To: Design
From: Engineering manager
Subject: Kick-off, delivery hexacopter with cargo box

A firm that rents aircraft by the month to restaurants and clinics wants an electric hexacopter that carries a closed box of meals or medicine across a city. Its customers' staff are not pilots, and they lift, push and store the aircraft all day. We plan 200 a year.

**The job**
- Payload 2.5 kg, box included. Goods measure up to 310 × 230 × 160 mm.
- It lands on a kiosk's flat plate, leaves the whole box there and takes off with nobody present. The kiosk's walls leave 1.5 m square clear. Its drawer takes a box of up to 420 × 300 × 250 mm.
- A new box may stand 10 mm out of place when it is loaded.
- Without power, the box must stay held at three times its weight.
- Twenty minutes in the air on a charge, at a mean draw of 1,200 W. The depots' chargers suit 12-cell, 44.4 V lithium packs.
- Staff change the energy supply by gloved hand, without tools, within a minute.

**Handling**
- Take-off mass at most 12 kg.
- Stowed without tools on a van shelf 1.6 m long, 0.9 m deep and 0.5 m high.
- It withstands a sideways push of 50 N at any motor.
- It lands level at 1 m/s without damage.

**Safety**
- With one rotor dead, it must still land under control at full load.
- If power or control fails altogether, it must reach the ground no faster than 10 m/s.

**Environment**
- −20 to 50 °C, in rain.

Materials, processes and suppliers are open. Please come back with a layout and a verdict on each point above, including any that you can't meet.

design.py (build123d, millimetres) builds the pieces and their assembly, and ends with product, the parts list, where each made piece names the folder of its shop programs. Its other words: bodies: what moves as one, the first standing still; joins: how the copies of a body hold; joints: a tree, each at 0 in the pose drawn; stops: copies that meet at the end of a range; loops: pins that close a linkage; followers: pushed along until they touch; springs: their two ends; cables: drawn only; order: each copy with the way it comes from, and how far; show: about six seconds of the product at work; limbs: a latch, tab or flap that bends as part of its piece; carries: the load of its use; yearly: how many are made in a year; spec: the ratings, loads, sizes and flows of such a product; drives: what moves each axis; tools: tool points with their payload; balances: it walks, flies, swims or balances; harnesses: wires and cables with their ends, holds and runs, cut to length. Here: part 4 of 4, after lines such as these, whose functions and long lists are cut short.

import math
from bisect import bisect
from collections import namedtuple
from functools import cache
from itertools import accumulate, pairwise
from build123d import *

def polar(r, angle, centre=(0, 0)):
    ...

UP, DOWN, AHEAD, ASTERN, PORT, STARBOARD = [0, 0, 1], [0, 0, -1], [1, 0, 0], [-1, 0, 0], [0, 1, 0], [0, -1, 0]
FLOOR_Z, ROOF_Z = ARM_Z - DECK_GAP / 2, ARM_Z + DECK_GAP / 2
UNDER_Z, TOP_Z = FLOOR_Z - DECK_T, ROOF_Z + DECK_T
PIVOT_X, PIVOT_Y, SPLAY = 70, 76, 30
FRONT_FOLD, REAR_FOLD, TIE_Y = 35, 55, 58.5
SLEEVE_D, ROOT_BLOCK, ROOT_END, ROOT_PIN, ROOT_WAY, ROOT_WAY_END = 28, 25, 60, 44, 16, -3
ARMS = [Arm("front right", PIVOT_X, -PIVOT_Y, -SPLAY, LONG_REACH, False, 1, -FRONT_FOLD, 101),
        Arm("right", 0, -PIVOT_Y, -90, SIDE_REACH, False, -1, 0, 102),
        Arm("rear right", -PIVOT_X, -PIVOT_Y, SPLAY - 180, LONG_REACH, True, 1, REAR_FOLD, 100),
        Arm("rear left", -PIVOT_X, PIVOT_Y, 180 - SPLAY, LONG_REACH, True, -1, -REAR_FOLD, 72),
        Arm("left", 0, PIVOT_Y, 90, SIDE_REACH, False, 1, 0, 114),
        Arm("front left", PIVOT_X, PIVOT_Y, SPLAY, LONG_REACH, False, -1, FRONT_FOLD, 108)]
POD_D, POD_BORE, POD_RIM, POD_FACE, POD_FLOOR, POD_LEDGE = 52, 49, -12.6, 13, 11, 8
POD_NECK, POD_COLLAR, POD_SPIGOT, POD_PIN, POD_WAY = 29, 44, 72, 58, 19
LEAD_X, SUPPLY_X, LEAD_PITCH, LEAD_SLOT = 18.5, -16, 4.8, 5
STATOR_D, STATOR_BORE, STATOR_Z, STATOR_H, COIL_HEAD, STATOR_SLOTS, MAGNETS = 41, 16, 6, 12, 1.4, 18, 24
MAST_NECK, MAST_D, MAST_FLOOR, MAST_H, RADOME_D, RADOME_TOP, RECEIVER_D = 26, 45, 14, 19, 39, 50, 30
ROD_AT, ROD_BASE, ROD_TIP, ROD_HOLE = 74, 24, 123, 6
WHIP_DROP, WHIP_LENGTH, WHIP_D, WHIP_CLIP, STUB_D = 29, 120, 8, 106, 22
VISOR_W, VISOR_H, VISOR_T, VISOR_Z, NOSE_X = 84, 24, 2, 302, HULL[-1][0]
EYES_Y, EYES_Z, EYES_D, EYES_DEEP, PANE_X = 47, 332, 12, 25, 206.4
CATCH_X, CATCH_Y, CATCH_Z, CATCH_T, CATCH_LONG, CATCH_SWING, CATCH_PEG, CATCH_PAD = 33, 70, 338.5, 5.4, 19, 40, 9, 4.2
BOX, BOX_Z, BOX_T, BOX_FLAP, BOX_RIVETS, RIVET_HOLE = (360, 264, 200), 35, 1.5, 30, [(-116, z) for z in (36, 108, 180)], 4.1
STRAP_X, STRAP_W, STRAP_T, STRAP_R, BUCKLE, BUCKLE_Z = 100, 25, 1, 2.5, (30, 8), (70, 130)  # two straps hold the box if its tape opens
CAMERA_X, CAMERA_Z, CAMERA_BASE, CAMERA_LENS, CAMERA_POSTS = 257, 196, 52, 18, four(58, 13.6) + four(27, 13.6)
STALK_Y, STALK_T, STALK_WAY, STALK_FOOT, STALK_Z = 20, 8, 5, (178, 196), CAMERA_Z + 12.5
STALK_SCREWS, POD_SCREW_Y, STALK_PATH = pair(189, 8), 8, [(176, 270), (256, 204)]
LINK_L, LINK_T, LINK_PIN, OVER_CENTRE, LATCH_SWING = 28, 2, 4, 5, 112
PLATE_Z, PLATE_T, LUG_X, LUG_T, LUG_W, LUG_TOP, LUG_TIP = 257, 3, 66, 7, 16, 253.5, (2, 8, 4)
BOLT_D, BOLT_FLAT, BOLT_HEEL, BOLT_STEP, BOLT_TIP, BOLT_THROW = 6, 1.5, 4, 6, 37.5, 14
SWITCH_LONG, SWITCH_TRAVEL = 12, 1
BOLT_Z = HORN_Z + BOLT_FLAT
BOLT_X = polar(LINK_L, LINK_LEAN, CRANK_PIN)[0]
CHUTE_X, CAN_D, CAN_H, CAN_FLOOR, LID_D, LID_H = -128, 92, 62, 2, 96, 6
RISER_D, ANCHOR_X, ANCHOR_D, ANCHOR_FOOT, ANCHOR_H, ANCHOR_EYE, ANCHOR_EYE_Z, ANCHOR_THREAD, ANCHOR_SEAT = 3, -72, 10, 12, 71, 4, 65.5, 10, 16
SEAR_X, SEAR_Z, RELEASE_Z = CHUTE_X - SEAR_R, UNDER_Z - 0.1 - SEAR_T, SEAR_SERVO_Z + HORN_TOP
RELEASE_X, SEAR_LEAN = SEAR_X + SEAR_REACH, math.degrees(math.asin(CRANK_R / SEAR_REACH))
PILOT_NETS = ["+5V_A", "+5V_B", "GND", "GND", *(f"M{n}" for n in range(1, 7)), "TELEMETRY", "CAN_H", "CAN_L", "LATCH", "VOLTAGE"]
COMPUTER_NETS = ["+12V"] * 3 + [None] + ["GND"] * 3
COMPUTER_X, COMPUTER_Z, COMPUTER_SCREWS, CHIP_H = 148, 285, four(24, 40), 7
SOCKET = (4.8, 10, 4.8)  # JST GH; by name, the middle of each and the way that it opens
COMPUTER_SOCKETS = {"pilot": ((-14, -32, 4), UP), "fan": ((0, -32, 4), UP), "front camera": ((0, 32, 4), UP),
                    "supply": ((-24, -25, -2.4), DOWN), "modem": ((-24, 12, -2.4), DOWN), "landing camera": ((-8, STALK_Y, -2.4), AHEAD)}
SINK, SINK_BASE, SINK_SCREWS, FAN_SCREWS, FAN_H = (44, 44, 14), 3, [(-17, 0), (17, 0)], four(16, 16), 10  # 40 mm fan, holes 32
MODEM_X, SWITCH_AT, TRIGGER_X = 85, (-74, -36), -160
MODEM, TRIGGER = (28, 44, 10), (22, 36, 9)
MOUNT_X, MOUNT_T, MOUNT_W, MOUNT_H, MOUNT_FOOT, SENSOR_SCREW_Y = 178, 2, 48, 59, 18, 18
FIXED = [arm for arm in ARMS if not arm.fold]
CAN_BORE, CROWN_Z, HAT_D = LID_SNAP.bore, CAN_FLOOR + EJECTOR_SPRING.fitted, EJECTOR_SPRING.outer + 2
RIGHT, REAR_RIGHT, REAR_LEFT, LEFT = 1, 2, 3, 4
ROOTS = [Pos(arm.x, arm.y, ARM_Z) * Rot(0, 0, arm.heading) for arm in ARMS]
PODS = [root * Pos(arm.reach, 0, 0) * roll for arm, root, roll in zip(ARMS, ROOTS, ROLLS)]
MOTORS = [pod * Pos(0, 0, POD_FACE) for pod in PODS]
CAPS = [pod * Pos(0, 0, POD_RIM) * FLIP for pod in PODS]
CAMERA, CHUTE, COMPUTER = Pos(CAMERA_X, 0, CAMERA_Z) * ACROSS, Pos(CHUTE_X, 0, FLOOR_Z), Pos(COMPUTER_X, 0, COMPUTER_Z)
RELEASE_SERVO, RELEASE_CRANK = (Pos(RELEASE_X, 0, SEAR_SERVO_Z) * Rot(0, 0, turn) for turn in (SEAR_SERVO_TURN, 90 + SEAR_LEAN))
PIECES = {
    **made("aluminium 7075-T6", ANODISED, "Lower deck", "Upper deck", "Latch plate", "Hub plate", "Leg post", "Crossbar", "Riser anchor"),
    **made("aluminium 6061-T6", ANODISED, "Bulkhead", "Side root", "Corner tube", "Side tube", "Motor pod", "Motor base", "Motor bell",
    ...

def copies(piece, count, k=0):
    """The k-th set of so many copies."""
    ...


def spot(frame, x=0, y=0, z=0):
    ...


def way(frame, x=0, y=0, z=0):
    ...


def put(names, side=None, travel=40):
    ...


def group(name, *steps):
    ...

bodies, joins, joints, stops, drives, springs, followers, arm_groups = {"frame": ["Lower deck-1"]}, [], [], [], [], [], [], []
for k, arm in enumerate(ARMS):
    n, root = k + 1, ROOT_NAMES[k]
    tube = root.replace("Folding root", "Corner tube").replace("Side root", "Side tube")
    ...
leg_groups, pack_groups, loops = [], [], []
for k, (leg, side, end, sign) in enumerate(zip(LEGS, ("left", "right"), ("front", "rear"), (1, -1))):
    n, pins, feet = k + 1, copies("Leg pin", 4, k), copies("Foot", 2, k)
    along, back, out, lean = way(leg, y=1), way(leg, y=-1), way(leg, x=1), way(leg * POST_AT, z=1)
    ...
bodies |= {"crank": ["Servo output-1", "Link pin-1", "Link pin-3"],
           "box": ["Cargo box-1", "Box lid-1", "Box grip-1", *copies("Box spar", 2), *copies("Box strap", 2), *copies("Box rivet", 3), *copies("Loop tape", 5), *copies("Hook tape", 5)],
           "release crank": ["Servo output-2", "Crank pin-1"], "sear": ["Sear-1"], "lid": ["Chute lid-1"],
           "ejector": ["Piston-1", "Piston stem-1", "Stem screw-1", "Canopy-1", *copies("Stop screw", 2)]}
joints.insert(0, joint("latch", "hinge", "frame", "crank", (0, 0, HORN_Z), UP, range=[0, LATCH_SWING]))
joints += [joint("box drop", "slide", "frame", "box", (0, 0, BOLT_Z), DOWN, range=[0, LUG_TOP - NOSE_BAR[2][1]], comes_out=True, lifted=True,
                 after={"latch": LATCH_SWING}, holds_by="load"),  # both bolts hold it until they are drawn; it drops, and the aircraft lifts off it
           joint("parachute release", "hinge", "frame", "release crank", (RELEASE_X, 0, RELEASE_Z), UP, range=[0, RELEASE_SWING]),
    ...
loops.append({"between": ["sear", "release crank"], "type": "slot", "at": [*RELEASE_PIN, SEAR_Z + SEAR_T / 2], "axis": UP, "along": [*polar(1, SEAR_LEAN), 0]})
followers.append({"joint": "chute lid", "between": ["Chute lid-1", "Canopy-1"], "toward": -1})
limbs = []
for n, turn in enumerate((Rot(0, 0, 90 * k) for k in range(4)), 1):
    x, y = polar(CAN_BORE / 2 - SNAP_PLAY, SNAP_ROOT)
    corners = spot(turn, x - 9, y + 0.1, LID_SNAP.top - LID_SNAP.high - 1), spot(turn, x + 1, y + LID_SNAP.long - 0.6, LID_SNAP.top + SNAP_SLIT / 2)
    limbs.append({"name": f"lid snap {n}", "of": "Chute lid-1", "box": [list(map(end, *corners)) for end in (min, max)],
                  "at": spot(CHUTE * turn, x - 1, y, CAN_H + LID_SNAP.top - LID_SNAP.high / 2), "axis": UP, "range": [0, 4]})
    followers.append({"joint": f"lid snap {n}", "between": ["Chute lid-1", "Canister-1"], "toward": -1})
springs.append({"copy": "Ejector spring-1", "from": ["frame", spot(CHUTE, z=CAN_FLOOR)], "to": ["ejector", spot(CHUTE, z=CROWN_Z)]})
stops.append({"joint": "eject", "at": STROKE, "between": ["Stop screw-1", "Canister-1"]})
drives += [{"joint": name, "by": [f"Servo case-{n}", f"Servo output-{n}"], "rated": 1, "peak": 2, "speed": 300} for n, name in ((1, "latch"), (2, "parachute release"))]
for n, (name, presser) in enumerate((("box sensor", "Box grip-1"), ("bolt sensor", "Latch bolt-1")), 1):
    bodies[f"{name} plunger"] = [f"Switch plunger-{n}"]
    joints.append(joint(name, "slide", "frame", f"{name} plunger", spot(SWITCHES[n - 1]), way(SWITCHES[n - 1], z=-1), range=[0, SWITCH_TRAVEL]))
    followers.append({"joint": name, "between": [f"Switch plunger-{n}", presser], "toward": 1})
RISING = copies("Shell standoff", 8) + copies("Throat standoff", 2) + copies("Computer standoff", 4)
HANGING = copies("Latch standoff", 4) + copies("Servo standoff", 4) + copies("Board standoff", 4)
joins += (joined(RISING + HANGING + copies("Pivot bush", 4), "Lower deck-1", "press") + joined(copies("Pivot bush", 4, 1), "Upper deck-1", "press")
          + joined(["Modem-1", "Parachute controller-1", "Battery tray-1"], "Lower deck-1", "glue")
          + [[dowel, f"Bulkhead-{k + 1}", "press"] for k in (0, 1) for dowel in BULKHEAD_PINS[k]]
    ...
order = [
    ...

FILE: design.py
    group("release", put(["Servo case-2", "Servo output-2"]), put("Crank pin-1", UP)),
    group("camera pod", put("Camera stalk-1"), put(copies("Stalk insert", 2), UP), put("Camera hood-1", DOWN), put(copies("Hood screw", 2), DOWN),
          put(copies("Camera damper", 2), DOWN), put("Landing camera-1", DOWN), put(copies("Camera damper", 2, 1), DOWN), put("Camera tray-1", DOWN),
          put(copies("Tray screw", len(CAMERA_POSTS)), DOWN)),
    group("belly", put("Belly-1"), put(copies("Tail guide", 2) + copies("Box pad", 4), DOWN)),
    group("chin", put("Chin-1"), put("Radar window-1", AHEAD)),
    group("box grip", put("Box grip-1"), put(copies("Box spar", 2), UP)),
    group("box lid", put("Box lid-1"), put("@box grip", DOWN, 60), put(copies("Loop tape", 2), UP)),
    group("box", put("Cargo box-1"), put(copies("Box rivet", 3), AHEAD), put(copies("Loop tape", 5)[2:], UP), put(copies("Hook tape", 5)[2:], UP),
          put(copies("Hook tape", 2), AHEAD, 300), put("@box lid", UP),  # the top flaps stand open for the lid
          put("Box strap-1", AHEAD, 110), put("Box strap-2", ASTERN, 110)),
    put("Lower deck-1"), put(RISING, DOWN), put(HANGING + copies("Pivot bush", 4), UP), put("@bulkhead 1", UP), put("@bulkhead 2", UP),
    put("Riser anchor-1", UP), put("Anchor screw-1", DOWN),
    # Until the upper deck is screwed down, the pods lie in the six rests of the assembly fixture.
    put("@arm 2", UP), put("@arm 5", UP), put(copies("Lower deck screw", 8), DOWN), put(copies("Lock pin", 4), UP), put(copies("Lock spring", 4), UP),
    *(put(f"@arm {k + 1}", UP) for k, arm in enumerate(ARMS) if arm.fold), put("Modem-1", UP),
    put("@upper deck", UP), put(copies("Lifting eye", 4), UP), put(copies("Upper deck screw", 12) + copies("Eye screw", 4), UP),
    put("@battery tray", UP, 80), put("@power board", DOWN), put(copies("Board screw", 4), DOWN),
    put("@parachute", UP, 60), put(copies("Canister screw", 3), DOWN),
    {**put("Sear-1", DOWN), "turn": {"at": [SEAR_X, 0, SEAR_Z], "axis": DOWN, "angle": 2 * SEAR_LEAN}}, put("Link pin-5", DOWN), put("@release", DOWN),
    put(copies("Servo screw", 4, 1), DOWN), put("Parachute controller-1", DOWN), put("Canopy-1", UP, 60),
    put("Vision computer-1", UP, 60), put(copies("Computer screw", 4), UP), put("Flight controller-1", UP), put(copies("Damper screw", 4, 1), UP),
    put("@latch", DOWN), put("@front guide", DOWN), put("@rear guide", DOWN), put(copies("Guide screw", 4), DOWN),
    put(copies("Latch link", 2), DOWN), put(copies("Link pin", 4), DOWN),
    *(step for k, cap in enumerate(CAPS) for step in (put(f"@cap {k + 1}", way(cap, z=1)), put(copies("Cap screw", 2, k), way(cap, z=1)))),
    put(copies("Satellite receiver", 2), UP), put(copies("Radome", 2), UP), put("Rod aerial-1", UP), put("Whip aerial-1", way(PODS[REAR_LEFT], x=-1), 110),
    put("Throat-1", DOWN, 80), put("@chin", DOWN, 80), put(copies("Belly screw", 4), DOWN),
    put(copies("Nose bar", 2), DOWN), put(copies("Nose bar screw", 4), UP), put("@camera pod", DOWN), put("Sensor mount-1", UP, 60),
    put(copies("Stalk screw", 2), UP, 70), put("Radar-1", UP, 60), put("Front camera-1", UP), put(copies("Sensor screw", 4), ASTERN, 15),
    put("Heat sink-1", UP), put(copies("Sink screw", 2), UP), put("Fan-1", UP), put(copies("Fan screw", 4), UP),
    put("@top shell", UP), put(copies("Shell screw", 8), UP), put("Chute lid-1", UP),
    put("@leg 1", DOWN), put("@leg 2", DOWN), put(copies("Bracket screw", 8), DOWN),
    put("@belly", DOWN, 90), put(copies("Belly screw", 10)[4:], DOWN),
    *(put(names, way(pod, z=1)) for k, pod in enumerate(PODS) for names in (bodies[f"propeller {k + 1}"][3], f"Hub plate-{k + 1}", copies("Propeller screw", 3, k))),
    put("@battery 1", UP, 80), put("@battery 2", UP, 80),
    *({**put(f"Battery catch-{n}", UP), "turn": {"at": [CATCH_X, sign * CATCH_Y, CATCH_Z], "axis": [0, 0, sign], "angle": CATCH_SWING}} for n, sign in ((1, 1), (2, -1))),
    put(copies("Catch washer", 2), UP), put(copies("Catch screw", 2), UP),
    put("@box", DOWN, 30),  # the servo draws the bolts for this, and shuts them again
]


# ---------------------------------------------------------------- Wiring
# Rails: VBAT, 44.4 V from both batteries in parallel, 36 A in loaded hover and 78 A peak; from it, on the power board, +12V (2.1 A),
#   +5V_A (0.5 A) and +5V_B (1.3 A). The arming lines RUN1 to RUN6 come from VBAT alone, through the safety switch and the parachute controller.
# Fuses: 60 A in each battery, 15 A for each arm (ARM1 to ARM6), 4 A on +12V; resettable, 2 A on each 5 V rail and 1.1 A for the radar.
# Batteries: each reports on CAN through its plug, and the flight controller measures VBAT itself (VOLTAGE).
# Rotor motors: the speed controller in each pod (Motor n), fed and commanded through Arm n, which also reaches receivers and aerials.
# Latch servo: power board (Latch servo). Release servo: the parachute controller's cell (Release servo), charged from +5V_B (Parachute).
# Limit switches and radar: flight controller (Latch switches, Radar), itself on both 5 V rails (Pilot).
# Cameras, modem and fan: vision computer (one harness each), itself on +12V (Computer supply) and a serial line (Pilot link).
COLOURS = {("+", *(f"ARM{n}" for n in range(1, 7))): "red", "GND": "black", "CAN_H": "yellow", "CAN_L": "green", "D-": "green", "TELEMETRY": "blue", "": "white"}
BUS, USB = ["+5V_A", "GND", "CAN_H", "CAN_L"], ["+5V", "D-", "D+", "GND"]


def header(board, ref, **more):
    return {"board": board if board[-1].isdigit() else f"{board}-1", "ref": ref, **more}


def terminal(copy, kind, at, out, row, **more):
    return {"on": copy, "by": kind, "at": list(at), "out": out, "row": row, **more}


def computer_socket(name, pins):
    (x, y, z), out = COMPUTER_SOCKETS[name]
    return terminal("Vision computer-1", f"JST GH {pins}", spot(COMPUTER, *(Vector(x, y, z) + Vector(out) * SOCKET[0] / 2)), list(out), PORT)


def taped(x, y, along, d):
    return {"by": "tape", "on": "Lower deck-1", "at": [x, y, UNDER_Z - d / 2], "along": along}


def breakout(at, along):
    return {"at": list(at), "along": along}


def strands(nets, start, end, amps, size="AWG28 PTFE", first=1, to_first=1):
    """A wire for each net, pin by pin; the supply and its return carry the amps, which are those of steady flight."""
    colours = [next(colour for key, colour in COLOURS.items() if (net or "").startswith(key)) for net in nets]
    return [[net, f"{start}.{first + i}", f"{end}.{to_first + i}", f"{size} {colour}", amps if colour in ("red", "black") else 0.01]
            for i, (net, colour) in enumerate(zip(nets, colours)) if net]


def run(*via, cover="twisted"):
    return {"via": [list(v) if isinstance(v, tuple) else v for v in via], **({"cover": cover} if cover else {})}


def harness(name, after, ends, runs, wires=(), holds=None, cables=()):
    return {"name": name, "after": after, "ends": ends, "holds": holds or {}, "runs": runs, "wires": list(wires), "cables": list(cables)}

def arm_harness(k):
    """Root, tube and pod are threaded onto it before they are bonded and pinned; its supply pair is soldered with the board outside the pod."""
    arm, n, root, pod = ARMS[k], k + 1, ROOTS[k], PODS[k]
    end, side, low = (arm.x > 0) - (arm.x < 0), 1 if arm.y > 0 else -1, -5.8

    def inboard(x, y, z):
        return (x * (end or 1), side * y, z)

    ends = {"power": header("Power board", f"J1{n}"), "signal": header("Power board", f"J2{n}"),
            "supply": header(f"Speed controller-{n}", "J1"), "control": header(f"Speed controller-{n}", "J2", after=f"Speed controller-{n}")}
    holds = {"fork": {"tie": "Lower deck-1", "at": [arm.x, side * TIE_Y, UNDER_Z - 2.8], "along": [0, side, 0]} if end else breakout(spot(root, z=-12), UP),
             "pod": {"by": "glue", "on": f"Motor pod-{n}", "at": spot(pod, -38, 0, -6.5), "along": way(pod, x=1)}}  # a plug of silicone
    rise = [inboard(PIVOT_X, 68, 269), spot(root, z=-18), spot(root, z=-11)] if end else []
    tube = [spot(root, 10), spot(root, ROOT_PIN, z=low), spot(pod, -POD_PIN - 25, z=low), spot(pod, -POD_PIN, z=low)]
    runs = [run("power", 34 if end else 27, *([inboard(77, 42, 268), inboard(72, 51, 271)] if end else [inboard(0, 72, 270)]), "fork", cover=None),
            run("signal", 50 if end else 45, *([inboard(42, 57, 268), inboard(60, 50, 268)] if end else [inboard(12, 59, 268), inboard(4, 72, 270)]), "fork"),
            run("pod", 36, spot(pod, -21, 0, -8), "supply", cover=None), run("pod", 37, spot(pod, -15, 0, -10), "control")]
    wires = (strands(["GND>RETURN", f"ARM{n}>VBAT"], "power", "supply", 6, "AWG18 silicone")
             + strands([f"RUN{n}>RUN", "GND>RETURN", f"M{n}>THROTTLE", "TELEMETRY"], "signal", "control", 0.01))
    cables, service_loop = [], [spot(pod, *polar(12, a), -9.5) for a in (120, 60, 0, -60, -110)]
    if not end:
        ends["receiver"] = terminal(f"Satellite receiver-{FIXED.index(arm) + 1}", "JST GH 4", spot(CAPS[k], z=MAST_FLOOR), DOWN, way(pod, y=1))
        runs.append(run("pod", 110, *service_loop, "receiver"))
        wires += strands(BUS, "signal", "receiver", 0.14, first=5)
    if k == RIGHT:
        holds["aerial"] = breakout(spot(root, ROOT_END - 4, z=low), way(root, x=1))
        ends["rod"] = terminal("Rod aerial-1", "lead", spot(root, ROD_AT, 0, ROD_BASE - 7), DOWN, AHEAD)
        ends["modem"] = terminal("Modem-1", "U.FL", (MODEM_X, -MODEM[1] / 2 + 4, FLOOR_Z + MODEM[2]), UP, AHEAD, exit=STARBOARD)
        holds["deck"] = taped(56, -56, AHEAD, 1.4)
        runs += [run("aerial", 35, spot(root, ROD_AT - 2, z=2), "rod", cover=None),
                 run("fork", 80, (6, -70, 266), (30, -63, 272), "deck", 80, (69, -52, 264), (83, -40, 268), (85, -38, 282), "modem", cover=None)]
        cables.append({"kind": "coax", "d": 1.13, "from": "rod", "to": "modem"})
        tube[2:2] = ["aerial", 259]
    if k == REAR_LEFT:
        ends["whip"] = terminal("Whip aerial-1", "U.FL", spot(CAPS[k], 2 - STUB_D / 2, 0, WHIP_DROP + POD_RIM), way(pod, x=1), way(pod, y=1), exit=UP)
        ends["modem"] = terminal("Modem-1", "U.FL", (MODEM_X, MODEM[1] / 2 - 4, FLOOR_Z + MODEM[2]), UP, AHEAD, exit=PORT)
        holds |= {"rear": taped(-40, 60, AHEAD, 1.4), "deck": taped(56, 56, AHEAD, 1.4)}
        runs += [run("pod", 110, *service_loop, "whip", cover=None),
                 run("fork", 42, (-60, 48, 272), "rear", 98, "deck", 80, (69, 52, 264), (83, 40, 268), (85, 38, 282), "modem", cover=None)]
        cables.append({"kind": "coax", "d": 1.13, "from": "whip", "to": "modem"})
    runs.append(run("fork", 414 if end else 70 if k == RIGHT else 324, *rise, *tube, "pod", cover="braid"))
    for name in ("power", "signal", "modem", "fork", "rear", "deck"):
        (ends | holds).get(name, {})["after"] = "Board screw-1"
    return harness(f"Arm {n}", f"Motor pod-{n}", ends, runs, wires, holds, cables)


def motor_harness(k):
    ends = {"coils": terminal(f"Stator-{k + 1}", "lead", spot(MOTORS[k], LEAD_X, 0, STATOR_Z - COIL_HEAD), way(PODS[k], z=-1), way(PODS[k], y=1), pitch=LEAD_PITCH),
            "bridge": header(f"Speed controller-{k + 1}", "J3", out=way(PODS[k], z=1))}
    wires = [[net, f"coils.{i}", f"bridge.{i}", f"AWG20 silicone {colour}", 6] for i, (net, colour) in enumerate(zip("UVW", ("yellow", "blue", "black")), 1)]
    return harness(f"Motor {k + 1}", f"Speed controller-{k + 1}", ends, [run("coils", 10.3, "bridge", cover=None)], wires)


def up_stalk(share):
    (x1, z1), (x0, z0) = STALK_PATH
    return [x0 + share * (x1 - x0), STALK_Y, z0 + share * (z1 - z0)]


USB_CABLE = [{"kind": "USB cable", "d": 2.4, "from": "camera", "to": "computer", "amps": 0.3}]
harnesses = [
    *(make(k) for k in range(len(ARMS)) for make in (motor_harness, arm_harness)),
    harness("Safety switch", "Shell screw-1",
            {"board": header("Power board", "J7"), "switch": terminal("Safety switch-1", "lead", (*SWITCH_AT, CATCH_Z - 13), DOWN, PORT, pitch=4.7)},
            [run("board", 75, (-70, -28, 271), (-75, -35, 281), (*SWITCH_AT, ROOF_Z), "switch")], strands(["ENABLE", "ARMED"], "board", "switch", 0.01)),
    harness("Latch servo", "Guide screw-1",
            {"board": header("Power board", "J5"), "servo": terminal("Servo case-1", "lead", (30, 0, PLATE_Z + 9), AHEAD, PORT, pitch=1.2)},
            [run("servo", 70, (44, 4, 264), (52, 20, 262), (53, 28, 255), (45, 26, 252), "board")], strands(["LATCH", "+5V_B", "GND"], "board", "servo", 0.5, "AWG26")),
    harness("Parachute", "Parachute controller-1",
            {"board": header("Power board", "J6"),
             "trigger": terminal("Parachute controller-1", "JST GH 6", (TRIGGER_X, -TRIGGER[1] / 2, UNDER_Z - 5), STARBOARD, AHEAD)},
            [run("board", 70, (-76, -3, 271), (-92, -26, 273), "deck", 60, (-153, -31, 271), "trigger", cover="braid")],
            strands(["+5V_B", "GND", "CAN_H", "CAN_L", "ARMED", "GND"], "board", "trigger", 0.3), {"deck": taped(RELEASE_X, -28, ASTERN, 3.8)}),
    harness("Release servo", "Parachute controller-1",
            {"servo": terminal("Servo case-2", "lead", spot(RELEASE_SERVO, 22, 10, -6), way(RELEASE_SERVO, y=1), way(RELEASE_SERVO, x=1), pitch=1.2),
             "trigger": terminal("Parachute controller-1", "JST PH 3", (TRIGGER_X, TRIGGER[1] / 2, UNDER_Z - 5), PORT, AHEAD)},
            [run("servo", 56, (-138, 13, 259), (-147, 27, 266), (-158, 31, 271), "trigger")], strands(["RELEASE", "+5V", "GND"], "trigger", "servo", 0.5, "AWG26")),
    harness("Computer supply", "Computer screw-1", {"board": header("Power board", "J4"), "computer": computer_socket("supply", 7)},
            [run("board", 45, (80, -22, 270), "deck", 35, (116, -24, 268), "computer")],
            strands(COMPUTER_NETS, "board", "computer", 0.7, "AWG26 PTFE"), {"deck": taped(98, -20, AHEAD, 3.1)}),
    harness("Modem", "Computer screw-1",
            {"modem": terminal("Modem-1", "JST GH 6", (MODEM_X + MODEM[0] / 2, 12, FLOOR_Z + 5), AHEAD, PORT), "computer": computer_socket("modem", 6)},
            [run("modem", 37, (110, 12, 280), (117, 12, 268), "computer")], strands(["+5V", *USB, "GND"], "computer", "modem", 0.4)),
    harness("Pilot", "Damper screw-5", {"board": header("Power board", "J3"), "pilot": header("Flight controller", "J1")},
            [run("board", 36, (76, -1, 271), "deck", 80, (110, -4, 278), (114, -3, 298), (118, 0, 315), "pilot", cover="braid")],
            strands(PILOT_NETS, "board", "pilot", 0.6), {"deck": taped(92, -4, AHEAD, 5)}),
    harness("Pilot link", "Damper screw-5", {"pilot": header("Flight controller", "J2"), "computer": computer_socket("pilot", 3)},
            [run("pilot", 55, (120, -24, 321), (133, -32, 306), "computer")], strands(["TX", "RX", "GND"], "pilot", "computer", 0.01)),
    harness("Latch switches", "Guide screw-1",
            {"pilot": header("Flight controller", "J4"), "box": terminal("Limit switch-1", "lead", (LUG_X + 2.5, 0, LUG_TOP + 9.5), AHEAD, PORT, pitch=0.9),
             "shut": terminal("Limit switch-2", "lead", (BOLT_X + BOLT_TIP + SWITCH_LONG, 0, BOLT_Z), AHEAD, PORT, pitch=0.9)},
            [run("box", 50, (78, 6, 265), (86, 20, 273), "deck"), run("shut", 65, (97, 5, 249), (90, 18, 258), (85, 23, 269), "deck"),
             run("deck", 65, (111, 23, 283), (113, 22, 300), (116, 19, 316), "pilot")],
            strands(["BOX", "GND"], "pilot", "box", 0.01) + strands(["SHUT", "GND"], "pilot", "shut", 0.01, first=4),
            {"deck": taped(100, 22, AHEAD, 2.4)}),
    harness("Landing camera", "Landing camera-1",
            {"camera": terminal("Landing camera-1", "JST GH 4", spot(CAMERA, -13, -5, -0.6), PORT, AHEAD),
             "computer": {**computer_socket("landing camera", 4), "after": "@camera pod", "fitted_in_place": True}},
            [run("camera", 135, (261, 10, 198), up_stalk(0.1), up_stalk(0.5), "seal", 40, (163, STALK_Y, 279), "computer", cover=None)], cables=USB_CABLE,
            holds={"seal": {"by": "glue", "on": "Camera stalk-1", "at": up_stalk(0.95), "along": list(Vector(up_stalk(1)) - Vector(up_stalk(0)))}}),
    harness("Front camera", "Sensor screw-1",
            {"camera": terminal("Front camera-1", "JST GH 4", (MOUNT_X + MOUNT_T, 30, EYES_Z), ASTERN, PORT), "computer": computer_socket("front camera", 4)},
            [run("camera", 60, (160, 31, 329), (149, 32, 313), "computer", cover=None)], cables=USB_CABLE),
    harness("Radar", "Sensor screw-1",
            {"pilot": header("Flight controller", "J3"), "radar": terminal("Radar-1", "JST GH 4", (MOUNT_X + MOUNT_T, 30, VISOR_Z), ASTERN, PORT)},
            [run("pilot", 85, (120, 35, 319), (146, 40, 308), (165, 33, 303), "radar")], strands(["+5V_RADAR", *BUS[1:]], "pilot", "radar", 0.5)),
    harness("Fan", "Fan screw-1",
            {"fan": terminal("Fan-1", "lead", spot(COMPUTER, 0, -20, CHIP_H + SINK[2] + FAN_H / 2), STARBOARD, AHEAD, pitch=0.9), "computer": computer_socket("fan", 2)},
            [run("fan", 26, (COMPUTER_X, -30, 308), "computer")], strands(["+5V", "GND"], "computer", "fan", 0.2)),
]


# The canopy's riser leaves over the canister's rim and is looped through the anchor's eye
RISER_Z, EYE_Z = FLOOR_Z + CAN_H + RISER_D / 2 + 0.1, FLOOR_Z + ANCHOR_EYE_Z
RISER_HALF = [(CHUTE_X + CAN_BORE / 2 - 4.5, 1.6, RISER_Z), (CHUTE_X + LID_D / 2, 1.7, RISER_Z), (ANCHOR_X - 4, 6, EYE_Z - 0.5), (ANCHOR_X, 5, EYE_Z)]
RISER = RISER_HALF + [(x, -y, z) for x, y, z in RISER_HALF[::-1]]


def flight(turns):
    return {f"rotor {k + 1}": 360 * turns for k in range(len(ARMS))}


product = {
    "name": "Delivery hexacopter with cargo box", "yearly": 200, "pieces": PIECES, "bodies": bodies, "joins": joins, "joints": joints,
    "stops": stops, "loops": loops, "followers": followers, "limbs": limbs, "springs": springs, "drives": drives, "order": order,
    "harnesses": harnesses, "balances": True,
    "tools": [{"on": "Latch plate-1", "at": [0, 0, BOX_Z + BOX[2] / 2], "payload_kg": 2.5}],
    "cables": [{"d": RISER_D, "finish": "yellow plastic", "through": [["frame", list(point)] for point in RISER]}],
    "carries": [{"on": ["Cargo box-1"], "newtons": 25}],
    "show": [{"move": flight(6), "seconds": 2.5}, {"move": {"latch": LATCH_SWING}, "seconds": 0.7}, {"move": {"box drop": BOX_Z - STRAP_T}, "seconds": 0.8},
             {"move": {**flight(12), "latch": 0}, "seconds": 2.5}],
    "spec": {"grams": 9200, "volts": 44.4, "watts": 1385, "run_hours": 0.33,
             "loads": [{"on": f"Motor pod-{k + 1}", "newtons": 32, "way": UP, "at": spot(MOTORS[k])} for k in (0, RIGHT)]},  # a rotor's full thrust
}
